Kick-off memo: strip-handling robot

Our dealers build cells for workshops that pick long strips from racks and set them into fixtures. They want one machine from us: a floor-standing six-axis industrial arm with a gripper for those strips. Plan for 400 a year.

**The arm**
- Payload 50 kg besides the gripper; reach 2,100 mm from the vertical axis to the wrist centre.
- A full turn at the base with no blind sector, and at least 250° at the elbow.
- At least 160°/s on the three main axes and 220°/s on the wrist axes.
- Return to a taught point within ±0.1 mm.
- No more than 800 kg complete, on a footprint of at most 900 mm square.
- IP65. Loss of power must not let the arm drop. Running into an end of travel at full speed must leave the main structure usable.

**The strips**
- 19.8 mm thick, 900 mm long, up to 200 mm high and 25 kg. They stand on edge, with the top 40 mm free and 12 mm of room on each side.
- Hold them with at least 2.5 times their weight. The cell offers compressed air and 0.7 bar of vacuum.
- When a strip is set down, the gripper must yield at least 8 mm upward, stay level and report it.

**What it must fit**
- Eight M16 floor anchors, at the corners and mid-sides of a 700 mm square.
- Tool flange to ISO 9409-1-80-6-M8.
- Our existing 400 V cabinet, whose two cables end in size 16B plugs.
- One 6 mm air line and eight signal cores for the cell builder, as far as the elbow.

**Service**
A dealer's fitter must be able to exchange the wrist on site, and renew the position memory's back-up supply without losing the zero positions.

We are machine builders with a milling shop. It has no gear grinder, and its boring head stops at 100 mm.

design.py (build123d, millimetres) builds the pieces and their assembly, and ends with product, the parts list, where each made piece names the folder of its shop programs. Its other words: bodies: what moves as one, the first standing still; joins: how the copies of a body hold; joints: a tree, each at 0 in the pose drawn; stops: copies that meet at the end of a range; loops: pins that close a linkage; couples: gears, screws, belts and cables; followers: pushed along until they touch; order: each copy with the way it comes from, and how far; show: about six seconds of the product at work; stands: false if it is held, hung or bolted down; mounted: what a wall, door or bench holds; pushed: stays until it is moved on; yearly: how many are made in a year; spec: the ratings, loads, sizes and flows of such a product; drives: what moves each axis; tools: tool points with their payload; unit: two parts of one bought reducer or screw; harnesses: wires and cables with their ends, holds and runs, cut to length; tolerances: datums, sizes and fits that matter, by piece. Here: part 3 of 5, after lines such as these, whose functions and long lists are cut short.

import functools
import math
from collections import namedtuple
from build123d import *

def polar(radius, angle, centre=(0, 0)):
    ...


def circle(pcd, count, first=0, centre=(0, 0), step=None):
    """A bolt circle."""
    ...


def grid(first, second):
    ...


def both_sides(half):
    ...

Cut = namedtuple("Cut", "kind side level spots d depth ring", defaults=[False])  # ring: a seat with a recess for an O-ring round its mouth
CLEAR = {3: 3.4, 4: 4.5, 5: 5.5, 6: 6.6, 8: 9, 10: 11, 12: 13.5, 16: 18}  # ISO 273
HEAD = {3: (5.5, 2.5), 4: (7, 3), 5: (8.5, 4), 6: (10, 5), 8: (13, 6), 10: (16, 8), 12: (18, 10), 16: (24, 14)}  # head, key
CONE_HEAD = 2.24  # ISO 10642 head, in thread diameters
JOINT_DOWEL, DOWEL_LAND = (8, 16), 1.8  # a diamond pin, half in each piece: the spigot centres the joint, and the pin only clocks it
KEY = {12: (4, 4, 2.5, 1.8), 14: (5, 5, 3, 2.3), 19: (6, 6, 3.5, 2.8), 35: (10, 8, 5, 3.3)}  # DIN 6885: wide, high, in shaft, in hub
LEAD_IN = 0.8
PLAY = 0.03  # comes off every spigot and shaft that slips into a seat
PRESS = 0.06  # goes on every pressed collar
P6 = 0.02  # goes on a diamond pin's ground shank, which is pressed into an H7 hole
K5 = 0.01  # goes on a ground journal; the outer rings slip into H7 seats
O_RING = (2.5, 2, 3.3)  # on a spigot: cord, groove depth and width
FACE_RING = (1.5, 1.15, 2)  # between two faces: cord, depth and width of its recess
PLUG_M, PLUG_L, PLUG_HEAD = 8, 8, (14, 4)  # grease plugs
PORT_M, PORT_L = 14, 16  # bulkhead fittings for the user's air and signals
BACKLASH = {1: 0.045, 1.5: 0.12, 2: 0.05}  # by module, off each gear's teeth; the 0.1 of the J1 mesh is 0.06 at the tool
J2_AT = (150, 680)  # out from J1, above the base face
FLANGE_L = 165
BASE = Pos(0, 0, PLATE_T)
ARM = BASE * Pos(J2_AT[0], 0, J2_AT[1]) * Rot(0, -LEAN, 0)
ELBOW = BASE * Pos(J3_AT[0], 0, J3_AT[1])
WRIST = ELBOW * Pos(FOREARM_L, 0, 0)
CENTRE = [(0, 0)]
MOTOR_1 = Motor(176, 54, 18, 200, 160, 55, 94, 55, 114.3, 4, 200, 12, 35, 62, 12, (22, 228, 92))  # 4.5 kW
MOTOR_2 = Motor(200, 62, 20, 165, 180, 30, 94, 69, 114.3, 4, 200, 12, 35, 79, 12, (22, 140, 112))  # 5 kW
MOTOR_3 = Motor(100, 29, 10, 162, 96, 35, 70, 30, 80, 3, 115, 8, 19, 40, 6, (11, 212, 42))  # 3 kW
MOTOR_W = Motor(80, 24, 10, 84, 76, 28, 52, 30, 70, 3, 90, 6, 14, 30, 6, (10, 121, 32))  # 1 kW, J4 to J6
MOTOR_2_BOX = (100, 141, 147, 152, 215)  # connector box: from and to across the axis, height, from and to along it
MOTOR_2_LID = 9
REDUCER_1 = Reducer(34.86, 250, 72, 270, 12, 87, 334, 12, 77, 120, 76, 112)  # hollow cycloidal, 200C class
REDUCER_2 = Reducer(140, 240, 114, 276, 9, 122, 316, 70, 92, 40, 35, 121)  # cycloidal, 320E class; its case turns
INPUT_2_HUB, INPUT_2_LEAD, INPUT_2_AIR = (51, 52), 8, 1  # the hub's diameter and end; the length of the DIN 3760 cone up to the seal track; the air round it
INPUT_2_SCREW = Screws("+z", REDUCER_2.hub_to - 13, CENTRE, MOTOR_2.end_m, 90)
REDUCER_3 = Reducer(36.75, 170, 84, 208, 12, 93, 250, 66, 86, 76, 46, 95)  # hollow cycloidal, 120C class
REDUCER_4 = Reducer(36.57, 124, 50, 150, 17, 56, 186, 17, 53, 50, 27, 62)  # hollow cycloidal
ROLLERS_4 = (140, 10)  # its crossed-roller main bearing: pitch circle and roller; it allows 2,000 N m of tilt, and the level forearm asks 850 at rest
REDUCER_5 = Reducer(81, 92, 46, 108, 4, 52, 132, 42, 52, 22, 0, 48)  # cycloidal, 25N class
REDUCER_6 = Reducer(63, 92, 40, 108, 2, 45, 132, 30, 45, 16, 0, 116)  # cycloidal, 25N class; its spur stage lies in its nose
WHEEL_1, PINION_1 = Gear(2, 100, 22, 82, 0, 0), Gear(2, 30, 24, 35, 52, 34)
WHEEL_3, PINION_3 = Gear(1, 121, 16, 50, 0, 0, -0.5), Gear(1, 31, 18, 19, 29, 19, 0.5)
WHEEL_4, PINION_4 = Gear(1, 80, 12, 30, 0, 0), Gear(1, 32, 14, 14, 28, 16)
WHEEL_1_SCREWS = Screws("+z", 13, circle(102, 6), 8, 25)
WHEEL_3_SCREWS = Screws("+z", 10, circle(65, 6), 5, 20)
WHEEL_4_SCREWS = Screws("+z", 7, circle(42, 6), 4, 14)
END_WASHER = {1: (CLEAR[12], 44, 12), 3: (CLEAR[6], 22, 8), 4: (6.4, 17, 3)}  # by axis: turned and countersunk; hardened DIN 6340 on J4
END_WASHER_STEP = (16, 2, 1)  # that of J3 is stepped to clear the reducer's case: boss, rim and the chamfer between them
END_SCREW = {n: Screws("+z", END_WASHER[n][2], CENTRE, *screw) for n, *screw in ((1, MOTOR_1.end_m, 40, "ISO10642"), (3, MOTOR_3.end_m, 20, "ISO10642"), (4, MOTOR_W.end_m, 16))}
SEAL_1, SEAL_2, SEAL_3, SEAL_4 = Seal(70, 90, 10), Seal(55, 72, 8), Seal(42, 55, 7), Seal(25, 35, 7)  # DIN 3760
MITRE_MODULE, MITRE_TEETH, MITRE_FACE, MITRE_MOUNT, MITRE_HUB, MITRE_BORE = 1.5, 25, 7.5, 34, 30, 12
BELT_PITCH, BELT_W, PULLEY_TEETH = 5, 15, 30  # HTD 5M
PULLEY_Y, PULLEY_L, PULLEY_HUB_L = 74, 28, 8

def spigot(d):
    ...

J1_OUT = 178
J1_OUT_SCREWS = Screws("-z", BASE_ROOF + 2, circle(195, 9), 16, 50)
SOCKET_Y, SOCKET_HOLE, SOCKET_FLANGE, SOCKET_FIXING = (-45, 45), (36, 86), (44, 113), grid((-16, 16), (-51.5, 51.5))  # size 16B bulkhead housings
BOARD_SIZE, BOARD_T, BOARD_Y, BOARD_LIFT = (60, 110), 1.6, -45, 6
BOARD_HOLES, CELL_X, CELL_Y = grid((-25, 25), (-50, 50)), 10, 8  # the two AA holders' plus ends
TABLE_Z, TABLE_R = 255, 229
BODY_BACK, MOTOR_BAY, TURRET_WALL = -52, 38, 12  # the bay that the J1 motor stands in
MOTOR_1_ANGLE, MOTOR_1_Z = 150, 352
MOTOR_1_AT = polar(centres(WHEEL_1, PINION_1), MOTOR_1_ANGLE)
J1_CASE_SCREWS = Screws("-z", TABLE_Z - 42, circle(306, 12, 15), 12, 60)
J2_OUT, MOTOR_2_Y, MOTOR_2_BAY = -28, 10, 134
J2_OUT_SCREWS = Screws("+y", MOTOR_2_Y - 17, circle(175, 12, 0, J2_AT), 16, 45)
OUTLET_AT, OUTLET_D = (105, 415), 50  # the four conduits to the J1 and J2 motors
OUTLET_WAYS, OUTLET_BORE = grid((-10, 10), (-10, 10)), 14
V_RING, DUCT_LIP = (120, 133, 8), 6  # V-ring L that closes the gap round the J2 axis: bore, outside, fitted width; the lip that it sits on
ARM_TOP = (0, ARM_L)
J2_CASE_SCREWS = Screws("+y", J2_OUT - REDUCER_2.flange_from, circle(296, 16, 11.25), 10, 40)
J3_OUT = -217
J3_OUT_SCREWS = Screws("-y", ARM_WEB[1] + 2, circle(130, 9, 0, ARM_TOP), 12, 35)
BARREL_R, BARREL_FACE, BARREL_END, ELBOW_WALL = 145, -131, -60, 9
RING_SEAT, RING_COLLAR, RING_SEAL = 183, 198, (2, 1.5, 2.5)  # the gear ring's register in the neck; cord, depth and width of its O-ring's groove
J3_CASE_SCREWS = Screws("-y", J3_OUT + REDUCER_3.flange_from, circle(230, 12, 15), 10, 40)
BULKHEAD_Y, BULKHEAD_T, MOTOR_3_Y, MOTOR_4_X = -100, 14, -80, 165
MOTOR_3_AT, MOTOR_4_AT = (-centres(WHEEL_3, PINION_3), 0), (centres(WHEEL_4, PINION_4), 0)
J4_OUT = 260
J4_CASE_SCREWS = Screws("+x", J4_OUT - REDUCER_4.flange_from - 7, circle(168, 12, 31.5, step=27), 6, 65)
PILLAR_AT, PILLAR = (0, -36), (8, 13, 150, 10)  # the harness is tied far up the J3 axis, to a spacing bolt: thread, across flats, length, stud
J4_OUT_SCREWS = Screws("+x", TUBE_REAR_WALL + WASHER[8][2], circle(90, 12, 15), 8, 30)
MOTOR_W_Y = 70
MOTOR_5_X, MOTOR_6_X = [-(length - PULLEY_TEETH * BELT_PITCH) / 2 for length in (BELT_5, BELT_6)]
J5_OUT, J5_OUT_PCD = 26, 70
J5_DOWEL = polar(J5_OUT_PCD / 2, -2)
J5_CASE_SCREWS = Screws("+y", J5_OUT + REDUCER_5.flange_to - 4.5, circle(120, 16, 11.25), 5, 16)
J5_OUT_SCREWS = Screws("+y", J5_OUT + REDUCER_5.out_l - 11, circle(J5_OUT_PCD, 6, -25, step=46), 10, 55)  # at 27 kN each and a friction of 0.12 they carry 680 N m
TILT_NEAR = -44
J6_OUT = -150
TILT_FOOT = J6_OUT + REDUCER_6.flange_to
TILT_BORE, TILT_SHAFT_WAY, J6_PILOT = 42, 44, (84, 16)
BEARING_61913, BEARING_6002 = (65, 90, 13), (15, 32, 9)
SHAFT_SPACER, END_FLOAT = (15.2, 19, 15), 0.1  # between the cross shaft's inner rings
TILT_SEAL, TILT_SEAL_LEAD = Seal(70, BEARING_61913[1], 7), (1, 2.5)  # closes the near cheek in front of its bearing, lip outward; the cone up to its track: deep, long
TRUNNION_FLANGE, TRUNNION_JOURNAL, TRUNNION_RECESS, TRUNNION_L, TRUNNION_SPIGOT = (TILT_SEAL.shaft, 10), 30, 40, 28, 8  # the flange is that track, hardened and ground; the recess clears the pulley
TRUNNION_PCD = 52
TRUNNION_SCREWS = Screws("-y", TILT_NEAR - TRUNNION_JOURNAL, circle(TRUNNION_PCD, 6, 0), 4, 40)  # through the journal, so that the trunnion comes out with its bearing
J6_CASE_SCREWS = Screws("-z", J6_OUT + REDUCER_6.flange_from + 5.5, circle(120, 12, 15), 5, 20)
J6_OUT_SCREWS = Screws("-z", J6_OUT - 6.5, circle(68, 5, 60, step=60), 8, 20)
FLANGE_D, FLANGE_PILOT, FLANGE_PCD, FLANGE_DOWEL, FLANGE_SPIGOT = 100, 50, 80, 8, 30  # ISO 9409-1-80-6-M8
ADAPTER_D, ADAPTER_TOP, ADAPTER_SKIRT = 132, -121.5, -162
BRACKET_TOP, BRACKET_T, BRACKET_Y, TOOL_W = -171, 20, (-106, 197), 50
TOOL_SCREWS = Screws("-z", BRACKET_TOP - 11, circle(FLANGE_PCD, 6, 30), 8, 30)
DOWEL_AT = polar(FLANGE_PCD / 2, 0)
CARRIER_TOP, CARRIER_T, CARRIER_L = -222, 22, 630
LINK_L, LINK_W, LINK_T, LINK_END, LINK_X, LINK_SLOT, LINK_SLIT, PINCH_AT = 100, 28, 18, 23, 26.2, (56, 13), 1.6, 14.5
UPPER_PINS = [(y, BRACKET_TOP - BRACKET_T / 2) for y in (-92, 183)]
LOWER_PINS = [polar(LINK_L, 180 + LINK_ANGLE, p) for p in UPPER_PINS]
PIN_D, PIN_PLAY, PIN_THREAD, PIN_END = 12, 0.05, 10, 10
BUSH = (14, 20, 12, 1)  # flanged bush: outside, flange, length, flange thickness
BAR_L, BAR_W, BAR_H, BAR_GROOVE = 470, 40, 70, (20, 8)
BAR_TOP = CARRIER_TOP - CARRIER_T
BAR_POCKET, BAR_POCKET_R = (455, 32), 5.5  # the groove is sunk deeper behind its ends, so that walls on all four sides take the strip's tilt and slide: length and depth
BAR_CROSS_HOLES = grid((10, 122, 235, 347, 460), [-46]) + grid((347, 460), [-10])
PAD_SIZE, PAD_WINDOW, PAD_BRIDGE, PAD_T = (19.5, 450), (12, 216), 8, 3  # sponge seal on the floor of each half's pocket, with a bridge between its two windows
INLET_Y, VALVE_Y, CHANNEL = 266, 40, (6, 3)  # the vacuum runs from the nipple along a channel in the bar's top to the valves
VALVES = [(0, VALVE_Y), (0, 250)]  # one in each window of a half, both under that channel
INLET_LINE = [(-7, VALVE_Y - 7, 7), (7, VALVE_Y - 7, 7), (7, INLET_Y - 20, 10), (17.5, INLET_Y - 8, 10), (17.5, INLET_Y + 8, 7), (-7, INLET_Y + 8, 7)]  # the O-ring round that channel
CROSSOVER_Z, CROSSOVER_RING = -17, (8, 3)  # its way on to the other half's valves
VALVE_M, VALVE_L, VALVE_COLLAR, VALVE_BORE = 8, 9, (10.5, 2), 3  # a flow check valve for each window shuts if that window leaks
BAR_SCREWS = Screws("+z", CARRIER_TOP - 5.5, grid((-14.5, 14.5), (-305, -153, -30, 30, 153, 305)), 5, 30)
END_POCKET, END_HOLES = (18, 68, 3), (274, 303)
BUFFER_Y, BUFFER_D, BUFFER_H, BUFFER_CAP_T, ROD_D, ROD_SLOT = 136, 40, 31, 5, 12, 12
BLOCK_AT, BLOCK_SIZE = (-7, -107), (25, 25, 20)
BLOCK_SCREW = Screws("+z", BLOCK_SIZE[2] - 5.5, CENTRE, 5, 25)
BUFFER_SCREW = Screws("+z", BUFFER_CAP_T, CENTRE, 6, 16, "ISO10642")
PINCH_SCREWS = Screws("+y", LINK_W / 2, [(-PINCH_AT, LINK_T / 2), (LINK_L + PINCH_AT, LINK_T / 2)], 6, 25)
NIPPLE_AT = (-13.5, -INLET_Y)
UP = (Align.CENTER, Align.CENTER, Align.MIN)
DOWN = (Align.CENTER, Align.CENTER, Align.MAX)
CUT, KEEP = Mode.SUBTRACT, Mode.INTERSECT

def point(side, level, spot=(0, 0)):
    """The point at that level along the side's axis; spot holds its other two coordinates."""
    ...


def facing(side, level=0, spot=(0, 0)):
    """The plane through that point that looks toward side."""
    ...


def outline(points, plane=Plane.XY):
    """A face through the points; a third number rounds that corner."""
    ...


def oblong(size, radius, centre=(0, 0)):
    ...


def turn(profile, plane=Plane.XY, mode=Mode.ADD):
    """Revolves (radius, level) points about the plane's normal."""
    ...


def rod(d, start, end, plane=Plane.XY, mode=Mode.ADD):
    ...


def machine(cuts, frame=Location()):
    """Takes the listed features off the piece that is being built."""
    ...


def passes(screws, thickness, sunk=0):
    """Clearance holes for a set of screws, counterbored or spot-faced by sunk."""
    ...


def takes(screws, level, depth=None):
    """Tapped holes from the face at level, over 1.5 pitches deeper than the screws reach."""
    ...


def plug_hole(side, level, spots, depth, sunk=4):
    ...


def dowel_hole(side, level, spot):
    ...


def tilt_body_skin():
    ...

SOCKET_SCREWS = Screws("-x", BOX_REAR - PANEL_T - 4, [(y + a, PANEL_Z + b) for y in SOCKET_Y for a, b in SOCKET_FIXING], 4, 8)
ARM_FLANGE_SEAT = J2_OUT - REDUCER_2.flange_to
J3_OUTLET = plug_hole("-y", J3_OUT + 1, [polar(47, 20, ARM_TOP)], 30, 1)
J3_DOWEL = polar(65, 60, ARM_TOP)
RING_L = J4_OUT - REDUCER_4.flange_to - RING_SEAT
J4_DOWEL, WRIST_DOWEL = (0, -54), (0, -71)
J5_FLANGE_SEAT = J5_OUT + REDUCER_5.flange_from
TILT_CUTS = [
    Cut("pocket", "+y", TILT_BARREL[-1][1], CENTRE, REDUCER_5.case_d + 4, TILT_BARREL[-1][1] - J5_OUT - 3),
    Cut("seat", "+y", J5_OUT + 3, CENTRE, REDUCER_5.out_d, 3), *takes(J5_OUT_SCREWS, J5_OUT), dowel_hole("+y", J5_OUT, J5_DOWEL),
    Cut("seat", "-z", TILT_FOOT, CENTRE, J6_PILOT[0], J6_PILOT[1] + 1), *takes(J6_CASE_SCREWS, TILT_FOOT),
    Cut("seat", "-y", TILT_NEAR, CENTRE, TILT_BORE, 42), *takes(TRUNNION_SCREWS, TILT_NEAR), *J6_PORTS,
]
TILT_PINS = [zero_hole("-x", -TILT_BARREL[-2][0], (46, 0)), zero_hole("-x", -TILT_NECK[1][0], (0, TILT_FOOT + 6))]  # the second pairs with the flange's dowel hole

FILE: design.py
def tilt_body_room():
    with BuildPart() as room:
        turn([(0, TILT_FOOT - 4), (J6_PILOT[0] / 2 - 3, TILT_FOOT - 4), (J6_PILOT[0] / 2 - 3, TILT_FOOT + J6_PILOT[1] - 2, 3), (TILT_SHAFT_WAY / 2, TILT_FOOT + J6_PILOT[1] - 2), (TILT_SHAFT_WAY / 2, 23, 4), (0, 23)])
    return room.part


def make_tilt_body():
    with BuildPart() as body:
        add(tilt_body_skin())
        add(tilt_body_room(), mode=CUT)
        machine(TILT_CUTS + TILT_PINS)
    return body.part


TRUNNION = facing("-y", TILT_NEAR)
CIRCLIP = {15: (14.3, 1, 1.1, 19.5), 65: (62, 2.5, 2.65, 74)}  # DIN 471: groove, thickness, groove width, outside
TRUNNION_CUTS = [*passes(TRUNNION_SCREWS, TRUNNION_JOURNAL), Cut("tap", "-y", TRUNNION_SCREWS.level, circle(TRUNNION_PCD, 2, 90), 5, 10)]  # the two threads take a puller
TRUNNION_GROOVE = TRUNNION_FLANGE[1] + BEARING_61913[2]
SHAFT_BEARINGS = (-TRUNNION_SPIGOT, BEARING_6002[2] + SHAFT_SPACER[2] - TRUNNION_SPIGOT)
TRUNNION_R, JOURNAL_R, TRACK_R = (BEARING_61913[0] + K5) / 2, (BEARING_6002[0] + K5) / 2, TRUNNION_FLANGE[0] / 2
TRUNNION_SIDE = [((TILT_BORE - PLAY) / 2 - LEAD_IN, -TRUNNION_SPIGOT), ((TILT_BORE - PLAY) / 2, LEAD_IN - TRUNNION_SPIGOT), ((TILT_BORE - PLAY) / 2, 0),
                 (TRACK_R - TILT_SEAL_LEAD[0], 0), (TRACK_R, TILT_SEAL_LEAD[1]), (TRACK_R, TRUNNION_FLANGE[1]),
                 (TRUNNION_R, TRUNNION_FLANGE[1]), (TRUNNION_R, TRUNNION_JOURNAL - LEAD_IN), (TRUNNION_R - LEAD_IN, TRUNNION_JOURNAL), (TRUNNION_RECESS / 2, TRUNNION_JOURNAL), (TRUNNION_RECESS / 2, TRUNNION_L)]
SEAT_R = BEARING_6002[1] / 2
TRUNNION_INSIDE = [(SEAT_R + LEAD_IN, TRUNNION_L), (SEAT_R, TRUNNION_L - LEAD_IN), (SEAT_R, SHAFT_BEARINGS[1] - END_FLOAT), (14, SHAFT_BEARINGS[1] - END_FLOAT), (14, SHAFT_BEARINGS[0] + BEARING_6002[2]),
                   (SEAT_R, SHAFT_BEARINGS[0] + BEARING_6002[2]), (SEAT_R, LEAD_IN - TRUNNION_SPIGOT), (SEAT_R + LEAD_IN, -TRUNNION_SPIGOT)]


def make_trunnion():
    """The tilt body's second journal; the J6 cross shaft runs inside it."""
    groove, _, width, _ = CIRCLIP[BEARING_61913[0]]
    with BuildPart() as trunnion:
        turn(TRUNNION_SIDE + TRUNNION_INSIDE)
        turn([(groove / 2, TRUNNION_GROOVE), (TRUNNION_R + 1, TRUNNION_GROOVE), (TRUNNION_R + 1, TRUNNION_GROOVE + width), (groove / 2, TRUNNION_GROOVE + width)], mode=CUT)
        machine(TRUNNION_CUTS, TRUNNION.location.inverse())
    return trunnion.part


# The cross shaft's levels run from the wrist centre.
SHAFT_FROM, SHAFT_TO, SHAFT_COLLAR = 14, PULLEY_Y + PULLEY_L, 18
SHAFT_GROOVE = SHAFT_BEARINGS[1] + BEARING_6002[2] - TILT_NEAR
SHAFT_KEYS = [(MITRE_BORE, 24, 14), (MOTOR_W.shaft_d, PULLEY_Y + 16, 20)]  # shaft, middle, length
SHAFT_SIDE = [((MITRE_BORE - PLAY) / 2 - 0.5, SHAFT_FROM), ((MITRE_BORE - PLAY) / 2, SHAFT_FROM + 0.5), ((MITRE_BORE - PLAY) / 2, MITRE_MOUNT), (SHAFT_COLLAR / 2, MITRE_MOUNT), (SHAFT_COLLAR / 2, SHAFT_BEARINGS[0] - TILT_NEAR),
              (JOURNAL_R, SHAFT_BEARINGS[0] - TILT_NEAR), (JOURNAL_R, PULLEY_Y), ((MOTOR_W.shaft_d - PLAY) / 2, PULLEY_Y), ((MOTOR_W.shaft_d - PLAY) / 2, SHAFT_TO - 0.5), ((MOTOR_W.shaft_d - PLAY) / 2 - 0.5, SHAFT_TO)]


def key(shaft, middle, length, mode=Mode.ADD):
    """A parallel key, or its seat, on the +x side of a shaft along z."""
    wide, high, sunk, _ = KEY[shaft]
    extrude(outline(oblong((wide, length), wide / 2, (0, middle)), facing("+x", shaft / 2 - sunk)), high, mode=mode)


def keyed_bore(shaft, start, end):
    wide, _, _, deep = KEY[shaft]
    rod(shaft, start, end, mode=CUT)
    with Locations((0, 0, start)):
        Box(shaft / 2 + deep, wide, end - start, align=(Align.MIN, Align.CENTER, Align.MIN), mode=CUT)


def make_cross_shaft():
    groove, _, width, _ = CIRCLIP[BEARING_6002[0]]
    with BuildPart() as shaft:
        turn([(0, SHAFT_FROM), *SHAFT_SIDE, (0, SHAFT_TO)])
        turn([(groove / 2, SHAFT_GROOVE), (10, SHAFT_GROOVE), (10, SHAFT_GROOVE + width), (groove / 2, SHAFT_GROOVE + width)], mode=CUT)
        for seat in SHAFT_KEYS:
            key(*seat, CUT)
    return shaft.part


# ================================================================ spur stages
# Bore and seat face are ground after hardening, and from them the flanks, to grade 6 of ISO 1328
def tooth_half_angle(module, teeth, radius, shift=0):
    """Half the angle that a 20 degree involute tooth spans at that radius."""
    def involute(angle):
        return math.tan(angle) - angle
    base = module * teeth / 2 * math.cos(math.radians(20))
    return math.degrees((math.pi / 2 + 2 * shift * math.tan(math.radians(20)) - BACKLASH[module] / module) / teeth + involute(math.radians(20)) - involute(math.acos(min(base / radius, 1))))


def spur_face(gear):
    root, tip = gear.module * (gear.teeth / 2 + gear.shift - 1.25), gear.module * (gear.teeth / 2 + gear.shift + 1)
    radii = [root + (tip - root) * k / 6 for k in range(7)]
    halves, step, edges = [tooth_half_angle(gear.module, gear.teeth, r, gear.shift) for r in radii], 360 / gear.teeth, []
    for k in range(gear.teeth):
        rising, falling = ([Vector(*polar(r, k * step + way * a)) for r, a in zip(radii, halves)] for way in (-1, 1))
        edges += [Edge.make_spline(rising), Edge.make_three_point_arc(rising[-1], polar(tip, k * step), falling[-1]), Edge.make_spline(falling[::-1]),
                  Edge.make_three_point_arc(falling[0], polar(root, (k + 0.5) * step), polar(root, (k + 1) * step - halves[0]))]
    return Face(Wire(edges))


def wheel_cuts(gear, screws):
    return passes(screws, screws.level, gear.width - screws.level)


def make_centre_gear(gear, screws):
    with BuildPart() as wheel:
        extrude(spur_face(gear), gear.width)
        machine([Cut("seat", "-z", 0, CENTRE, gear.bore, gear.width), *wheel_cuts(gear, screws)])
    return wheel.part


def make_pinion(gear):
    with BuildPart() as pinion:
        extrude(Pos(0, 0, gear.hub_l) * spur_face(gear), gear.width)
        rod(gear.hub_d, 0, gear.hub_l)
        machine([Cut("seat", "-z", 0, CENTRE, gear.bore, gear.hub_l)])
        keyed_bore(gear.bore, 0, gear.hub_l + gear.width)
    return pinion.part


def end_washer_side(n):
    (_, d, thick), (boss, rim, root) = END_WASHER[n], END_WASHER_STEP
    stepped = [(d / 2, rim), (boss / 2 + root, rim), (boss / 2, rim + root), (boss / 2, thick)]
    plain = [(d / 2, thick - LEAD_IN), (d / 2 - LEAD_IN, thick)]
    return [(d / 2, 0), *(stepped if n == 3 else plain)]


def make_pinion_washer(n):
    thick = END_WASHER[n][2]
    with BuildPart() as washer:
        turn([(0, 0), *end_washer_side(n), (0, thick)])
        machine(passes(END_SCREW[n], thick))
    return washer.part


# ================================================================ tool flange and gripper
PILOT_H, DOWEL_L = 6, 24
FLANGE_SIDE = [(FLANGE_D / 2 - LEAD_IN, -FLANGE_L), (FLANGE_D / 2, LEAD_IN - FLANGE_L), (FLANGE_D / 2, J6_OUT), ((FLANGE_SPIGOT - PLAY) / 2, J6_OUT), ((FLANGE_SPIGOT - PLAY) / 2, J6_OUT + 3 - LEAD_IN), ((FLANGE_SPIGOT - PLAY) / 2 - LEAD_IN, J6_OUT + 3)]
FLANGE_CUTS = [*passes(J6_OUT_SCREWS, J6_OUT - J6_OUT_SCREWS.level, J6_OUT_SCREWS.level + FLANGE_L), *takes(TOOL_SCREWS, -FLANGE_L, FLANGE_L + J6_OUT), Cut("ream", "-z", -FLANGE_L, [DOWEL_AT], FLANGE_DOWEL, FLANGE_L + J6_OUT)]


def make_tool_flange():
    with BuildPart() as flange:
        turn([(0, -FLANGE_L), *FLANGE_SIDE, (0, J6_OUT + 3)])
        machine([Cut("seat", "-z", -FLANGE_L, CENTRE, FLANGE_PILOT, PILOT_H), *FLANGE_CUTS])
    return flange.part


ADAPTER_OUTSIDE = [(FLANGE_D / 2 + 2, BRACKET_TOP), (ADAPTER_D / 2, ADAPTER_SKIRT), (ADAPTER_D / 2, ADAPTER_TOP)]
ADAPTER_INSIDE = [(REDUCER_6.case_d / 2 + 2, ADAPTER_TOP), (REDUCER_6.case_d / 2 + 2, 12 - FLANGE_L), ((FLANGE_D + PLAY) / 2, 6 - FLANGE_L), ((FLANGE_D + PLAY) / 2, -FLANGE_L), (FLANGE_PILOT / 2, -FLANGE_L), (FLANGE_PILOT / 2, BRACKET_TOP)]
ADAPTER_CUTS = [Cut("drill", "-z", BRACKET_TOP, TOOL_SCREWS.spots, CLEAR[TOOL_SCREWS.m], -FLANGE_L - BRACKET_TOP), Cut("ream", "-z", BRACKET_TOP, [DOWEL_AT], FLANGE_DOWEL, -FLANGE_L - BRACKET_TOP)]


def make_tool_adapter():
    with BuildPart() as adapter:
        turn(ADAPTER_OUTSIDE + ADAPTER_INSIDE)
        machine(ADAPTER_CUTS)
    return adapter.part


ROD_WAY = oblong((ROD_D + 2, ROD_D + 2 + ROD_SLOT), ROD_D / 2 + 1, (0, BUFFER_Y + 2 - ROD_SLOT / 2))
BRACKET_CUTS = [*passes(TOOL_SCREWS, BRACKET_TOP - TOOL_SCREWS.level, TOOL_SCREWS.level - BRACKET_TOP + BRACKET_T),
                Cut("ream", "+z", BRACKET_TOP, [DOWEL_AT], FLANGE_DOWEL, 11.5), Cut("ream", "+x", TOOL_W / 2, UPPER_PINS, BUSH[0], TOOL_W)]


def bracket_plan():
    with BuildSketch() as plan:
        with Locations((0, sum(BRACKET_Y) / 2)):
            Rectangle(TOOL_W, BRACKET_Y[1] - BRACKET_Y[0])
        Circle(FLANGE_D / 2)
        fillet([v for v in plan.vertices() if 1 < abs(v.Y) < FLANGE_D / 2], 12)
    return plan.sketch.face()


def make_tool_bracket():
    with BuildPart() as bracket:
        extrude(Pos(0, 0, BRACKET_TOP) * bracket_plan(), -BRACKET_T)
        extrude(outline(ROD_WAY, facing("+z", BRACKET_TOP)), -BRACKET_T, mode=CUT)
        machine(BRACKET_CUTS)
    return bracket.part


LINK_SIDE = both_sides([(-LINK_END, 4 - LINK_W / 2), (4 - LINK_END, -LINK_W / 2), (LINK_L + LINK_END - 4, -LINK_W / 2), (LINK_L + LINK_END, 4 - LINK_W / 2)])
LINK_WINDOW = oblong(LINK_SLOT, LINK_SLOT[1] / 2, (LINK_L / 2, 0))
LINK_CUTS = [Cut("ream", "+z", LINK_T, [(0, 0), (LINK_L, 0)], PIN_D, LINK_T), *passes(PINCH_SCREWS, LINK_W / 2), *takes(PINCH_SCREWS, 0, LINK_W / 2)]


def make_link():
    with BuildPart() as link:
        with BuildSketch():
            add(outline(LINK_SIDE))
            add(outline(LINK_WINDOW), mode=CUT)
            with Locations((-LINK_END / 2, 0), (LINK_L + LINK_END / 2, 0)):
                Rectangle(LINK_END, LINK_SLIT, mode=CUT)
        extrude(amount=LINK_T)
        machine(LINK_CUTS)
    return link.part


PIN_HALF, PIN_RELIEF = LINK_X + LINK_T, (7.7, 2.5)
PIN_SIDE = [(d / 2, PIN_HALF + level) for d, level in ((PIN_THREAD - 2, PIN_END), (PIN_THREAD, PIN_END - 1), (PIN_THREAD, PIN_RELIEF[1]), PIN_RELIEF, (PIN_RELIEF[0], 0), (PIN_D - PIN_PLAY - 0.6, 0), (PIN_D - PIN_PLAY, -0.3))]


def make_link_pin():
    with BuildPart() as pin:
        turn(both_sides([(0, PIN_HALF + PIN_END), *PIN_SIDE]))
    return pin.part


BLOCK = Pos(*BLOCK_AT, CARRIER_TOP)
ROD_THREAD, ROD_TOP = (8, 14, 6, 2.5), BRACKET_TOP + BUFFER_H - CARRIER_TOP  # thread, its length, relief and its width
CARRIER_EDGE = 1.5
CARRIER_PLAN = [(a * x, b * y) for a, b in ((1, -1), (1, 1), (-1, 1), (-1, -1)) for x, y in [(TOOL_W / 2, CARRIER_L / 2 - 3), (TOOL_W / 2 - 3, CARRIER_L / 2)][::a * b]]
END_POCKETS = [oblong((END_POCKET[0], 2 * END_POCKET[1]), END_POCKET[0] / 2, (0, way * CARRIER_L / 2)) for way in (-1, 1)]
CARRIER_CUTS = [
    *passes(BAR_SCREWS, BAR_SCREWS.level - BAR_TOP, CARRIER_TOP - BAR_SCREWS.level),
    Cut("drill", "+z", CARRIER_TOP - END_POCKET[2], [(0, way * y) for way in (-1, 1) for y in END_HOLES], 5.5, 10),
    Cut("tap", "+z", CARRIER_TOP, [(0, BUFFER_Y)], ROD_THREAD[0], ROD_THREAD[1] + 2),
    Cut("drill", "+z", CARRIER_TOP, [NIPPLE_AT], 4.2, CARRIER_T), *[Cut("tap", "+z", CARRIER_TOP, [spot], 5, 12) for spot in (BLOCK_AT, NIPPLE_AT)],
    Cut("ream", "+x", TOOL_W / 2, LOWER_PINS, BUSH[0], TOOL_W),
]


def make_bar_carrier():
    with BuildPart() as carrier:
        extrude(outline(CARRIER_PLAN, facing("+z", BAR_TOP)), CARRIER_T)
        chamfer(carrier.edges().group_by(Axis.Z)[-1], CARRIER_EDGE)
        for pocket in END_POCKETS:
            extrude(outline(pocket, facing("+z", CARRIER_TOP)), -END_POCKET[2], mode=CUT)
        machine(CARRIER_CUTS)
    return carrier.part


GROOVE_FLOOR, POCKET_FLOOR = BAR_GROOVE[1] - BAR_H, BAR_POCKET[1] - BAR_H
VALVE_SEAT = POCKET_FLOOR + VALVE_COLLAR[1]
POCKET_PLAN = oblong((BAR_GROOVE[0], BAR_POCKET[0] + 16), BAR_POCKET_R, (0, BAR_POCKET[0] / 2 - 8))  # open toward the other half
CHANNELS = [oblong((CHANNEL[0], INLET_Y - VALVE_Y + CHANNEL[0]), CHANNEL[0] / 2, (0, (INLET_Y + VALVE_Y) / 2)), oblong((18, CHANNEL[0]), CHANNEL[0] / 2, (6, INLET_Y))]
BAR_CUTS = [
    Cut("tap", "+z", 0, [p for p in BAR_SCREWS.spots if p[1] > 0], BAR_SCREWS.m, 15),
    Cut("sink", "-z", VALVE_SEAT, VALVES, VALVE_COLLAR[0] + 0.5, VALVE_COLLAR[1]), Cut("drill", "-z", VALVE_SEAT, VALVES, 6.8, -VALVE_SEAT),
    Cut("tap", "-z", VALVE_SEAT, VALVES, VALVE_M, VALVE_L + 2), Cut("drill", "-y", 0, [(0, CROSSOVER_Z)], 4, VALVE_Y),
    Cut("pocket", "-y", 0, [(0, CROSSOVER_Z)], CROSSOVER_RING[0] + 2 * CROSSOVER_RING[1], FACE_RING[1]),
    Cut("drill", "+x", BAR_W / 2, BAR_CROSS_HOLES, 5, BAR_W),
]


def inlet_line(wider=0):
    with BuildSketch() as line:
        add(outline(INLET_LINE))
        if wider:
            offset(amount=wider)
    return line.sketch.face()


def make_suction_bar():
    """One half of the bar: the edge of the work lies in its pocket, and is held there by vacuum."""
    _, deep, wide = RING_SEAL
    with BuildPart() as bar:
        Box(BAR_W, BAR_L, BAR_H, align=(Align.CENTER, Align.MIN, Align.MAX))
        with Locations((0, 0, -BAR_H)):
            Box(BAR_GROOVE[0], BAR_L, BAR_GROOVE[1], align=(Align.CENTER, Align.MIN, Align.MIN), mode=CUT)
        chamfer(bar.edges().filter_by(Axis.Y).group_by(Axis.Z)[0].sort_by(Axis.X)[1:3], LEAD_IN)
        extrude(outline(POCKET_PLAN, facing("+z", POCKET_FLOOR)), -BAR_POCKET[1], mode=CUT)
        for channel in CHANNELS:
            extrude(outline(channel), -CHANNEL[1], mode=CUT)
        extrude(inlet_line(wide / 2) - inlet_line(-wide / 2), -deep, mode=CUT)
        machine(BAR_CUTS)
    return bar.part


def make_suction_pad():
    """The bar's four windows, 103 cm2 at 0.7 bar of vacuum, pull with 724 N: 2.95 times the weight of a strip of 25 kg, 19.8 thick, 900 long and up to 200 high.

    They take no tilt. The strip stands 30 deep between the pocket's walls, where J1's hardest stop, 25 m/s2 across it, puts 2.1 kN and 5 MPa.
    """
    with BuildPart() as pad:
        with BuildSketch():
            RectangleRounded(*PAD_SIZE, BAR_POCKET_R)
            with Locations(*[(0, way * (PAD_WINDOW[1] + PAD_BRIDGE) / 2) for way in (-1, 1)]):
                RectangleRounded(*PAD_WINDOW, 3, mode=CUT)
        extrude(amount=PAD_T)
    return pad.part


BLOCK_CUTS = passes(BLOCK_SCREW, BLOCK_SCREW.level, BLOCK_SIZE[2] - BLOCK_SCREW.level)


def make_stop_block():
    with BuildPart() as block:
        Box(*BLOCK_SIZE, align=UP)
        machine(BLOCK_CUTS)
    return block.part


ROD_TAP = Cut("tap", "+z", ROD_TOP, CENTRE, BUFFER_SCREW.m, 13)
ROD_CROSS_HOLE = Cut("drill", "+y", ROD_D / 2, [(0, 10)], 4, ROD_D)  # for the bar that tightens it
ROD_SIDE = [(d / 2, level) for m, length, relief, width in [ROD_THREAD] for d, level in ((m - 2, -length), (m, 1 - length), (m, -width), (relief, -width), (relief, 0), (ROD_D, 0), (ROD_D, ROD_TOP - 0.5), (ROD_D - 1, ROD_TOP))]
BUFFER_CAP_SIDE = [(BUFFER_D / 2, 0), (BUFFER_D / 2, BUFFER_CAP_T - 1), (BUFFER_D / 2 - 1, BUFFER_CAP_T)]


def make_buffer_rod():
    with BuildPart() as stud:
        turn([(0, -ROD_THREAD[1]), *ROD_SIDE, (0, ROD_TOP)])
        machine([ROD_TAP, ROD_CROSS_HOLE])
    return stud.part


def make_buffer_cap():
    with BuildPart() as cap:
        turn([(0, 0), *BUFFER_CAP_SIDE, (0, BUFFER_CAP_T)])
        machine(passes(BUFFER_SCREW, BUFFER_CAP_T))
    return cap.part


# ================================================================ battery board
def make_battery_board():
    with BuildPart() as board:
        Box(*BOARD_SIZE, BOARD_T, align=UP)
        holder_pegs = [(x + a, CELL_Y - b) for x in (-CELL_X, CELL_X) for a, b in ((6, 2.75), (-6, 49.25))]
        machine([Cut("drill", "+z", BOARD_T, BOARD_HOLES, 3.2, BOARD_T), Cut("drill", "+z", BOARD_T, holder_pegs, 2.65, BOARD_T)])
    return board.part


# ================================================================ bought: servo motors (flange face at z = 0, shaft toward +z, sockets toward -y)
def motor_bolts(motor):
    return [Cut("drill", "+z", 0, circle(motor.pcd, 4, 45), CLEAR[motor.m], motor.flange_t)]


def motor_end(motor):
    return [Cut("tap", "+z", motor.shaft_l, CENTRE, motor.end_m, 2.5 * motor.end_m)] * bool(motor.end_m)


def motor_sockets(motor, start, end):
    """The power and encoder sockets, if they lie on this stretch of the motor."""
    beside, behind, out = motor.sockets
    if start < behind < end:
        for way, size in ((1, 1.25 * beside if beside > 20 else 16), (-1, 0.8 * beside if beside > 20 else 12)):
            extrude(outline(oblong((size, size), size / 2 if beside > 20 else 1, (way * beside, -behind)), facing("-y", 22 - out)), 22)


def make_motor_frame(motor):
    half, flat, notch = motor.size / 2, motor.flat, motor.pcd / 2 - HEAD[motor.m][0] / 2 - 2
    corner = [(half, flat, 3), (0.86 * half, flat, 2), polar(notch, 38), polar(notch, 52), (flat, 0.86 * half, 2), (flat, half, 3)]
    with BuildPart() as frame:
        Box(motor.size, motor.size, motor.flange_t, align=DOWN)
        rod(motor.pcd + 2.4 * motor.m, 0, -motor.flange_t, mode=KEEP)
        section = [(x * c - y * s, x * s + y * c, *r) for c, s in ((1, 0), (0, 1), (-1, 0), (0, -1)) for x, y, *r in (corner if half > 60 else [p[:2] for p in corner])]
        extrude(outline(section, Plane.XY.offset(-motor.body_l)), motor.body_l - motor.flange_t)
        if motor is MOTOR_2:  # seam of the end shield
            extrude(outline(section, Plane.XY.offset(10 - motor.body_l)), 1, mode=CUT)
            extrude(outline([(0.99 * x, 0.99 * y, *r) for x, y, *r in section], Plane.XY.offset(10 - motor.body_l)), 1)
        pilot = spigot(motor.pilot_d) / 2
        turn([(0, 0), (pilot, 0), (pilot, motor.pilot_h - 0.5), (pilot - 0.5, motor.pilot_h), (0, motor.pilot_h)])
        if motor is MOTOR_2:
            start, end, high, front, back = MOTOR_2_BOX
            for inset, level, length in ((0, start - 5, end - start + 4 - MOTOR_2_LID), (1, start, end - start), (0, end - MOTOR_2_LID, MOTOR_2_LID)):  # box, gasket and lid
                extrude(outline(oblong((high - 2 * inset, back - front - 2 * inset), 5, (0, -(front + back) / 2)), facing("+x", level)), length)
            chamfer(frame.edges().group_by(Axis.X)[-1], 2)
        motor_sockets(motor, 0, motor.body_l)
        rod(0.8 * motor.size, -motor.flange_t - 4, -motor.body_l, mode=CUT)
        rod(motor.shaft_d + 6.1, motor.pilot_h, -motor.body_l, mode=CUT)
        machine(motor_bolts(motor))
    return frame.part


def make_motor_stator(motor):
    outside, bore, front, back, head = 0.4 * motor.size, 0.25 * motor.size, -motor.flange_t - 6, 2 - motor.body_l, 0.1 * motor.size
    with BuildPart() as stator:
        turn([(bore + 1, front, 2), (outside - 2, front, 2), (outside - 2, front - head), (outside, front - head), (outside, back + head), (outside - 2, back + head), (outside - 2, back, 2), (bore + 1, back, 2), (bore, back + head), (bore, front - head)])
    return stator.part


def make_motor_rotor(motor):
    shoulder, head = motor.pilot_h + 1, 0.1 * motor.size
    with BuildPart() as rotor:
        rod(motor.shaft_d + 6, shoulder, -motor.body_l - motor.brake_l - 8)
        rod(0.5 * motor.size - 1.5, -motor.flange_t - 6 - head, 2 - motor.body_l + head)
        r = (motor.shaft_d - PLAY) / 2
        turn([(0, shoulder), (r, shoulder), (r, motor.shaft_l - LEAD_IN), (r - LEAD_IN, motor.shaft_l), (0, motor.shaft_l)])
        key(motor.shaft_d, (shoulder + motor.shaft_l) / 2, motor.shaft_l - shoulder - 3)
        machine(motor_end(motor))
    return rotor.part


def make_motor_brake(motor):
    with BuildPart() as brake:
        front, back, bore = -motor.body_l, -motor.body_l - motor.brake_l, motor.shaft_d / 2 + 3.05
        turn([(bore, front), (motor.brake_d / 2, front), (motor.brake_d / 2, back, 4), (bore, back)])
        motor_sockets(motor, -front, -back)
    return brake.part


def make_motor_encoder(motor):
    with BuildPart() as encoder:
        front, r, bore = -motor.body_l - motor.brake_l, motor.encoder_d / 2, motor.shaft_d / 2 + 4
        turn([(bore, front), (r, front), (r, front - motor.encoder_l, 3), (0, front - motor.encoder_l), (0, front - 9), (bore, front - 9)])
        motor_sockets(motor, -front, motor.encoder_l - front)
        rod(2 * bore, front, front - 9, mode=CUT)
    return encoder.part


# ================================================================ bought: cycloidal reducers (output face at z = 0)
def seen_from(plane, cuts):
    """Features that are given in a link's coordinates, in those of the unit that stands on plane."""
    moved = []
    for cut in cuts:
        places = [plane.to_local_coords(point(cut.side, cut.level, spot)) for spot in cut.spots]
        moved.append(cut._replace(side="+z" if facing(cut.side).z_dir.dot(plane.z_dir) > 0 else "-z", level=places[0].Z, spots=[(p.X, p.Y) for p in places]))
    return moved


def through(screws, start, end):
    """Counterbored holes for screws that enter at start and leave at end."""
    return passes(screws, abs(end - screws.level), abs(screws.level - start))


def hub_taps(reducer, screws):
    return takes(screws._replace(level=screws.level + reducer.hub_to), reducer.hub_to)


OUTPUT_1, CASE_2, OUTPUT_2, CASE_3, OUTPUT_3 = facing("+z", J1_OUT), facing("-y", J2_OUT), facing("-y", J2_OUT, J2_AT), facing("+y", J3_OUT), facing("+y", J3_OUT, ARM_TOP)
OUTPUT_4, OUTPUT_5, OUTPUT_6 = facing("-x", J4_OUT), facing("+y", J5_OUT), facing("+z", J6_OUT)

J1_OUTLET, J2_OUTLET = plug_hole("+y", REDUCER_1.flange_d / 2 - 3, [(0, 28)], 32), [Cut("tap", "-x", -REDUCER_2.case_d / 2, [(0, 30)], PLUG_M, PLUG_L + 3)]
J4_OUTLET = plug_hole("+x", REDUCER_4.flange_d / 2 - 3, [(0, 26)], 22)  # beyond the discs and the main bearing
CASE_CUTS = {
    REDUCER_1: seen_from(OUTPUT_1, through(J1_CASE_SCREWS, J1_OUT + REDUCER_1.flange_from, TABLE_Z)) + J1_OUTLET,
    REDUCER_2: seen_from(CASE_2, through(J2_CASE_SCREWS, J2_CASE_SCREWS.level, ARM_FLANGE_SEAT)) + J2_OUTLET + [Cut("drill", "+z", REDUCER_2.case_to, circle(180, 3), 20, 8)],
    REDUCER_3: seen_from(CASE_3, through(J3_CASE_SCREWS, J3_CASE_SCREWS.level, BARREL_FACE)),
    REDUCER_4: seen_from(OUTPUT_4, through(J4_CASE_SCREWS, J4_OUT - REDUCER_4.flange_from, RING_SEAT + RING_L)) + J4_OUTLET,
    REDUCER_5: seen_from(OUTPUT_5, through(J5_CASE_SCREWS, J5_OUT + REDUCER_5.flange_to, J5_FLANGE_SEAT)),
    REDUCER_6: seen_from(OUTPUT_6, through(J6_CASE_SCREWS, J6_OUT + REDUCER_6.flange_from, TILT_FOOT)),
}
OUTPUT_CUTS = {
    REDUCER_1: seen_from(OUTPUT_1, takes(J1_OUT_SCREWS, J1_OUT)),
    REDUCER_2: seen_from(OUTPUT_2, takes(J2_OUT_SCREWS, J2_OUT)),
    REDUCER_3: seen_from(OUTPUT_3, [*takes(J3_OUT_SCREWS, J3_OUT), dowel_hole("-y", J3_OUT, J3_DOWEL), *J3_OUTLET]),
    REDUCER_4: seen_from(OUTPUT_4, [*takes(J4_OUT_SCREWS, J4_OUT), dowel_hole("+x", J4_OUT, J4_DOWEL)]),
    REDUCER_5: seen_from(OUTPUT_5, [*through(J5_OUT_SCREWS, J5_OUT + REDUCER_5.out_l, J5_OUT), dowel_hole("-y", J5_OUT, J5_DOWEL)]),
    REDUCER_6: seen_from(OUTPUT_6, [*takes(J6_OUT_SCREWS, J6_OUT), Cut("seat", "-z", J6_OUT, CENTRE, FLANGE_SPIGOT, 4)]),
}
INPUT_CUTS = {REDUCER_1: hub_taps(REDUCER_1, WHEEL_1_SCREWS), REDUCER_3: hub_taps(REDUCER_3, WHEEL_3_SCREWS), REDUCER_4: hub_taps(REDUCER_4, WHEEL_4_SCREWS)}
WHEEL_BORE = {REDUCER_1: WHEEL_1.bore, REDUCER_3: WHEEL_3.bore, REDUCER_4: WHEEL_4.bore}
# The spigot that each case is sealed on, and the level of its O-ring
CASE_RING = {REDUCER_1: (REDUCER_1.case_d, 82), REDUCER_2: (REDUCER_2.case_d, 100), REDUCER_3: (REDUCER_3.case_d, 89.5), REDUCER_5: (REDUCER_5.case_d, 36), REDUCER_6: (J6_PILOT[0], 52)}


def carrier_side(reducer, play):
    """The carrier's outside, with its crossed rollers, or the races of its two angular contact bearings."""
    r, start, end, race = reducer.out_d / 2 + play, reducer.case_from + 4, reducer.out_l - 3, reducer.out_d / 30
    if reducer is REDUCER_4:
        pitch, half, middle = ROLLERS_4[0] / 2 + play, ROLLERS_4[1] / math.sqrt(2), (start + end) / 2
        return [(r, start - play), (pitch, start - play), (pitch, middle - half), (pitch + half, middle), (pitch, middle + half), (pitch, end + play), (r, end + play)]
    return [(r, start - play), (r + race, start + race - play), (r + race, end - race + play), (r, end + play)]


def make_reducer_case(reducer):
    with BuildPart() as case:
        rod(spigot(reducer.case_d), reducer.case_from, reducer.case_to)
        rod(reducer.flange_d, reducer.flange_from, reducer.flange_to)
        top = reducer.case_to
        if reducer is REDUCER_6:  # the nose that its long input shaft runs in
            rod(J6_PILOT[0] - PLAY, top, top + J6_PILOT[1])
            rod(TILT_SHAFT_WAY - 4, top, reducer.hub_to - 2)
        if reducer in (REDUCER_2, REDUCER_6):  # closed at the back, but for the input
            rod(reducer.hub_d + (2 * INPUT_2_AIR if reducer is REDUCER_2 else 0.1), 0, reducer.hub_to + 2, mode=CUT)
            top = reducer.out_l + 1
        turn([(0, 0), (reducer.out_d / 2 + 0.05, 0), *carrier_side(reducer, 0.05), (reducer.out_d / 2 + 0.05, top), (0, top)], mode=CUT)
        if reducer in CASE_RING:
            d, level = CASE_RING[reducer]
            turn([p[:2] for p in oblong((2 * O_RING[1], O_RING[2]), 0, (d / 2, level))], mode=CUT)
        machine(CASE_CUTS[reducer])
    return case.part


def make_reducer_carrier(reducer):
    with BuildPart() as carrier:
        r = spigot(reducer.out_d) / 2
        turn([(0, 0), (r - LEAD_IN, 0), (r, LEAD_IN), *carrier_side(reducer, r - reducer.out_d / 2), (r, reducer.out_l), (0, reducer.out_l)])
        if reducer is REDUCER_2:
            rod(SEAL_2.shaft + 2 * INPUT_2_AIR, 0, INPUT_2_HUB[1] + 2 * INPUT_2_AIR, mode=CUT)
            rod(reducer.hub_d + 2 * INPUT_2_AIR, 0, reducer.out_l, mode=CUT)
        else:
            rod(reducer.hub_d + 0.1, 9.9, reducer.out_l, mode=CUT)
            rod(reducer.hub_d + 6.1, 19.9, 30.1, mode=CUT)
        if reducer in WHEEL_BORE:
            rod(reducer.hub_bore, 0, reducer.out_l, mode=CUT)
        machine(OUTPUT_CUTS[reducer])
    return carrier.part


def make_reducer_input(reducer):
    with BuildPart() as shaft:
        rod(reducer.hub_d, 10, reducer.hub_to)
        rod(reducer.hub_d + 6, 20, 30)
        if reducer in WHEEL_BORE:
            rod(WHEEL_BORE[reducer] - PLAY, reducer.hub_to, reducer.hub_to + 3)
            rod(reducer.hub_bore, 0, reducer.hub_to + 3, mode=CUT)
            machine(INPUT_CUTS[reducer])
        else:
            d, length = (MOTOR_W.shaft_d, PULLEY_L) if reducer is REDUCER_5 else (MITRE_BORE, MITRE_MOUNT - SHAFT_FROM)
            rod(d - PLAY, reducer.hub_to, reducer.hub_to + length)
            key(d, reducer.hub_to + length / 2, length - 3)
    return shaft.part


def make_input_gear():
    """The J2 reducer's input: its screw draws it against the shoulder of the motor's shaft."""
    flange, track, (hub, hub_to), tip = J2_OUT - MOTOR_2_Y, SEAL_2.shaft / 2, INPUT_2_HUB, REDUCER_2.hub_d / 2
    start, end = flange + MOTOR_2.pilot_h + 1, REDUCER_2.hub_to
    with BuildPart() as gear:
        turn([(0, start), (track, start), (track, 0), (hub / 2, INPUT_2_LEAD), (hub / 2, hub_to - 4), (tip, hub_to), (tip, end - LEAD_IN), (tip - LEAD_IN, end), (0, end)])
        keyed_bore(MOTOR_2.shaft_d, start, flange + MOTOR_2.shaft_l + 2)
        machine(through(INPUT_2_SCREW, end, start))
    return gear.part


def case_ring(reducer):
    return CASE_RING[reducer][0] - 2 * O_RING[1], O_RING[0]


def make_o_ring(bore, cord):
    with BuildPart() as ring:
        Torus((bore + cord) / 2, cord / 2)
    return ring.part


def make_lip_seal(seal):
    r, outside = seal.shaft / 2, seal.d / 2
    with BuildPart() as ring:
        turn([(r + 0.5, 0), (outside, 0), (outside, seal.width), (outside - 2, seal.width), (outside - 2, 2), (r + 2.5, 2), (r + 2, seal.width - 1), (r + 0.5, seal.width - 1), (r, seal.width - 2.5)])
    return ring.part


def make_v_ring():
    """Its lip is drawn 0.2 into the face that it runs on."""
    r, outside, wide = V_RING[0] / 2, V_RING[1] / 2, V_RING[2]
    with BuildPart() as ring:
        turn([(r, 0), (outside, 0), (outside, 3.5), (r + 2.5, 4.5), (outside, wide - 0.8), (outside - 0.5, wide + 0.2), (r + 1.5, 6), (r, 6)])
    return ring.part


# ================================================================ bought: wrist transmission
PULLEY_SET, MITRE_SET = (5, 10, 22), (4, 6, MITRE_MOUNT - 7)  # set screws: thread, length, level
PULLEY_HUB, PULLEY_FLANGE, PULLEY_OD = 33, (51, 1.5), 46.6
PULLEY_TAP = [Cut("tap", "+x", PULLEY_OD / 2, [(0, PULLEY_SET[2])], PULLEY_SET[0], 14.5)]
MITRE_TAP = [Cut("tap", "+x", MITRE_HUB / 2, [(0, MITRE_SET[2])], MITRE_SET[0], 7.5)]


def make_pulley():
    with BuildPart() as pulley:
        with BuildSketch(Plane.XY.offset(PULLEY_HUB_L)):
            Circle(PULLEY_OD / 2)
            with PolarLocations(PULLEY_OD / 2, PULLEY_TEETH):
                SlotOverall(4.3, 3.1, mode=CUT)
        extrude(amount=PULLEY_L - PULLEY_HUB_L)
        rod(PULLEY_HUB, 0, PULLEY_HUB_L)
        for level in (PULLEY_HUB_L, PULLEY_L - PULLEY_FLANGE[1]):
            rod(PULLEY_FLANGE[0], level, level + PULLEY_FLANGE[1])
        keyed_bore(MOTOR_W.shaft_d, 0, PULLEY_L)
        machine(PULLEY_TAP)
    return pulley.part


def make_belt(length):
    span, land = (length - PULLEY_TEETH * BELT_PITCH) / 2, PULLEY_OD / 2
    with BuildPart() as belt:
        with BuildSketch():
            with Locations((-span / 2, 0)):
                SlotCenterToCenter(span, PULLEY_OD + 3.5)
                SlotCenterToCenter(span, PULLEY_OD, mode=CUT)
            with Locations(*[(x - span * (x < 0), y) for x, y in circle(PULLEY_OD - 1, PULLEY_TEETH)], *grid([-(k + 0.5) * BELT_PITCH for k in range(round(span / BELT_PITCH))], (0.5 - land, land - 0.5))):
                Circle(1.45)
        extrude(amount=BELT_W / 2, both=True)
    return belt.part


def make_mitre_gear():
    """Straight bevel gear, 1 to 1; the apex of its pitch cone is the origin."""
    cone = MITRE_MODULE * MITRE_TEETH / math.sqrt(2)

    def heel(height, toward=1):
        return ((cone + height) / math.sqrt(2) * toward, (cone - height) / math.sqrt(2) * toward)
    toe, flank = 1 - MITRE_FACE / cone, []
    for height in (-1.25, -0.6, -0.2, 0.2, 0.65, 1.1):
        r, z = heel(height * MITRE_MODULE)
        flank.append((r, 180 / MITRE_TEETH + 0.15 - tooth_half_angle(MITRE_MODULE, MITRE_TEETH * math.sqrt(2), cone + height * MITRE_MODULE) * math.sqrt(2), z))
    rays = [Vector(*polar(r, way * a), z) for way in (1, -1) for r, a, z in flank[::way]]
    gap = Solid.make_loft([Wire.make_polygon([ray * (z / ray.Z) for ray in rays]) for z in (10, 21)], True)
    with BuildPart() as gear:
        back, front = heel(-2.6 * MITRE_MODULE), heel(-2.2 * MITRE_MODULE, toe)
        turn([(0, front[1]), front, heel(MITRE_MODULE, toe), heel(MITRE_MODULE), back, (MITRE_HUB / 2, back[1]), (MITRE_HUB / 2, MITRE_MOUNT), (0, MITRE_MOUNT)])
        with PolarLocations(0, MITRE_TEETH, 180 / MITRE_TEETH):
            add(gap, mode=CUT)
        keyed_bore(MITRE_BORE, 10, MITRE_MOUNT)
        machine(MITRE_TAP)
    return gear.part


def make_bearing_ring(size, outer):
    bore, outside, width = size[0] / 2, size[1] / 2, size[2]
    race = bore + 0.32 * (outside - bore) + 0.05 * outer
    with BuildPart() as ring:
        edge = outside if outer else bore
        turn([(edge, 0), (race, 0), (race, width / 3), (race + 1.5, width / 2), (race, 2 * width / 3), (race, width), (edge, width)])
    return ring.part


def make_circlip(shaft):
    groove, thickness, _, outside = CIRCLIP[shaft]
    with BuildPart() as clip:
        with BuildSketch():
            Circle(outside / 2)
            Circle(groove / 2, mode=CUT)
            Rectangle(outside, 2, align=(Align.MIN, Align.CENTER), mode=CUT)
        extrude(amount=thickness)
    return clip.part


def make_key(shaft, middle, length):
    with BuildPart() as feather:
        key(shaft, 0, length)
    return feather.part


# ================================================================ bought: fasteners and fittings
def key_socket(across, level, depth):
    extrude(outline(circle(across / math.cos(math.pi / 6), 6), Plane.XY.offset(level)), -depth, mode=CUT)


@functools.cache
def make_screw(head, m, length):
    r = m / 2
    tops = {"ISO4762": [(r, 0), (HEAD[m][0] / 2, 0), (HEAD[m][0] / 2, 0.9 * m), (HEAD[m][0] / 2 - 0.1 * m, m), (0, m)],
            "ISO10642": [(r, r - CONE_HEAD * r), (CONE_HEAD * r, 0), (0, 0)], "ISO4026": [(r, 0), (0, 0)], "taper": [(r, 0), (0, 0)],
            "plug": [(r, 0), (PLUG_HEAD[0] / 2, 0), (PLUG_HEAD[0] / 2, PLUG_HEAD[1]), (0, PLUG_HEAD[1])]}
    with BuildPart() as screw:
        turn([(0, -length), (0.8 * r, -length), (r, 0.2 * r - length), *tops[head]])
        key_socket(HEAD[m][1] if head == "ISO4762" else {4: 2.5, 6: 4, 12: 8}[m] if head == "ISO10642" else r, tops[head][-1][1], 0.55 * m)
    return screw.part


def make_ring(bore, outside, height):
    """A washer, spacer or buffer."""
    with BuildPart() as ring:
        Cylinder(outside / 2, height, align=UP)
        Cylinder(bore / 2, height, align=UP, mode=CUT)
    return ring.part


def make_dowel(d, length):
    with BuildPart() as dowel:
        Cylinder(d / 2, length, align=UP)
        chamfer(dowel.edges().filter_by(GeomType.CIRCLE), d / 10)
    return dowel.part


def make_diamond_pin(d, length):
    """Its lower half is pressed in. The upper half is relieved along x, and bears on two lands."""
    waist = DOWEL_LAND / 2 + d / 2 * math.tan(math.radians(30))
    with BuildPart() as pin:
        add(make_dowel(d + P6, length))
        turn([(spigot(d) / 2, length / 2), (d, length / 2), (d, length), (spigot(d) / 2, length)], mode=CUT)
        for way in (1, -1):
            relief = [(way * waist, 0), *both_sides([(way * DOWEL_LAND / 2, d / 2), (way * d, d / 2)])]
            extrude(outline(relief, Plane.XY.offset(length / 2)), length / 2, mode=CUT)
    return pin.part


def nut(m, across, height, level=0):
    extrude(outline(circle(across / math.cos(math.pi / 6), 6), Plane.XY.offset(level)), height)


def make_nut(m, across, height):
    with BuildPart() as hexagon:
        nut(m, across, height)
        rod(m, 0, height, mode=CUT)
    return hexagon.part


PIN_WASHER, PIN_NUT, SENSOR_NUT = (10.5, 25, 4), (PIN_THREAD, 16, 5), (12, 17, 4)  # the washer: DIN 7349


def make_bush():
    outside, flange, length, thickness = BUSH
    with BuildPart() as bush:
        turn([(PIN_D / 2 + 0.01, thickness - length), ((outside + PRESS) / 2, thickness - length), ((outside + PRESS) / 2, 0), (flange / 2, 0), (flange / 2, thickness), (PIN_D / 2 + 0.01, thickness)])
    return bush.part


SENSOR_TIP, SENSOR_L, SENSOR_BOOT_L = 4.7, 62, 20


def make_sensor():
    """Inductive sensor with its rear nut; z = 0 on the link's inner face."""
    with BuildPart() as sensor:
        rod(SENSOR_NUT[0], -SENSOR_TIP, LINK_T + 20)
        nut(*SENSOR_NUT, LINK_T)
        turn([(0, LINK_T + 20), (7.5, LINK_T + 20), (7.5, SENSOR_L - SENSOR_TIP, 1), (0, SENSOR_L - SENSOR_TIP)])
    return sensor.part


def make_sensor_plug():
    with BuildPart() as plug:
        turn([(0, 0), (5, 0), (5, SENSOR_BOOT_L - 8), (2.8, SENSOR_BOOT_L), (0, SENSOR_BOOT_L)])
    return plug.part


def make_nipple():
    with BuildPart() as nipple:
        turn([(0, -5), (2.5, -5), (2.5, 0), (3.8, 0), (3.8, 21), (4.5, 21), (4, 24), (0, 24)])
        nut(5, 8, 5)
        rod(2.6, -5, 24, mode=CUT)
    return nipple.part


def make_check_valve():
    """A screw-in cartridge; z = 0 under its collar."""
    with BuildPart() as valve:
        rod(VALVE_M, -VALVE_L, 0)
        rod(VALVE_COLLAR[0], 0, VALVE_COLLAR[1])
        rod(VALVE_BORE, -VALVE_L, 0, mode=CUT)
        key_socket(4, VALVE_COLLAR[1], 3)
    return valve.part


SOCKET_BACK = 12


def make_socket():
    """Heavy-duty bulkhead housing with its crimp insert; z = 0 on the plate."""
    with BuildPart() as socket:
        extrude(outline(oblong(SOCKET_FLANGE, 4)), 4)
        extrude(outline(oblong((43, 93), 5)), 29)
        extrude(outline(oblong([s - 2 for s in SOCKET_HOLE], 3)), -SOCKET_BACK)
        extrude(outline(oblong((35, 85), 3), Plane.XY.offset(15)), 14, mode=CUT)
        machine([Cut("drill", "+z", 4, SOCKET_FIXING, CLEAR[SOCKET_SCREWS.m], 4)])
    return socket.part


def make_grommet():
    r, wall = OUTLET_D / 2, TURRET_WALL + 2
    with BuildPart() as grommet:
        turn([(0, 5), (r + 5, 5, 2), (r + 5, 0), (r + 0.3, 0), (r + 0.3, -wall), (r + 2, -wall), (r - 2, -wall - 4), (0, -wall - 4)])
        machine([Cut("drill", "+z", 5, OUTLET_WAYS, OUTLET_BORE, wall + 9)])
    return grommet.part


def make_port(nose, bore):
    """A bulkhead fitting, for the user's air or signals; z = 0 under its collar."""
    with BuildPart() as port:
        rod(PORT_M, -PORT_L, 0)
        nut(PORT_M, 17, 5)
        rod(nose, 5, 15)
        rod(bore, 7, 15, mode=CUT)
    return port.part


def make_pillar():
    m, across, length, stud = PILLAR
    with BuildPart() as pillar:
        nut(m, across, length)
        rod(m, -stud, 0)
    return pillar.part


# ================================================================ where everything stands
def mounted(frame, side, level, spot, sockets):
    """A motor's place: its shaft points toward side, its sockets along that vector."""
    plane = facing(side, level, spot)
    return frame * Plane(plane.origin, plane.z_dir.cross(Vector(*sockets)), plane.z_dir).location


def meshed(wheel_place, wheel, pinion_place, pinion):
    """The turn about its axis that brings a wheel's teeth between those of its pinion."""
    def bearing(place, other):
        seen = (place.inverse() * other).position
        return math.degrees(math.atan2(seen.Y, seen.X))
    return Rot(0, 0, bearing(wheel_place, pinion_place) - (bearing(pinion_place, wheel_place) * pinion.teeth + 180) / wheel.teeth)


def mouths(*holes):
    """The places of the holes of each (frame, cut), with z out of the hole."""
    return [frame * facing(cut.side, cut.level, spot).location for frame, cut in holes for spot in cut.spots]


MOTORS = {1: MOTOR_1, 2: MOTOR_2, 3: MOTOR_3, 4: MOTOR_W, 5: MOTOR_W, 6: MOTOR_W}
REDUCERS = {1: REDUCER_1, 2: REDUCER_2, 3: REDUCER_3, 4: REDUCER_4, 5: REDUCER_5, 6: REDUCER_6}
STAGES = {1: (WHEEL_1, PINION_1), 3: (WHEEL_3, PINION_3), 4: (WHEEL_4, PINION_4)}
MOTOR_AT = {
    1: mounted(BASE, "-z", MOTOR_1_Z, MOTOR_1_AT, polar(1, MOTOR_1_ANGLE - 90)), 2: mounted(BASE, "-y", MOTOR_2_Y, J2_AT, (0, 0, -1)),
    3: mounted(ELBOW, "-y", MOTOR_3_Y, MOTOR_3_AT, (0, 0, 1)), 4: mounted(ELBOW, "+x", MOTOR_4_X, MOTOR_4_AT, (0, 0, 1)),
    5: mounted(WRIST, "+y", MOTOR_W_Y, (MOTOR_5_X, 0), (0, 0, 1)), 6: mounted(WRIST, "-y", -MOTOR_W_Y, (MOTOR_6_X, 0), (0, 0, 1)),
}
CASE_AT = {1: BASE * OUTPUT_1.location, 2: ARM * CASE_2.location, 3: ELBOW * CASE_3.location, 4: ELBOW * OUTPUT_4.location, 5: WRIST * OUTPUT_5.location, 6: WRIST * OUTPUT_6.location}
CARRIER_AT = {**CASE_AT, 2: BASE * OUTPUT_2.location, 3: ARM * OUTPUT_3.location}
HUB_AT = {n: MOTOR_AT[n] * Pos(0, 0, MOTORS[n].pilot_h + 1) for n in MOTORS}
PINION_END = {n: HUB_AT[n] * Pos(0, 0, pinion.hub_l + pinion.width) for n, (_, pinion) in STAGES.items()}
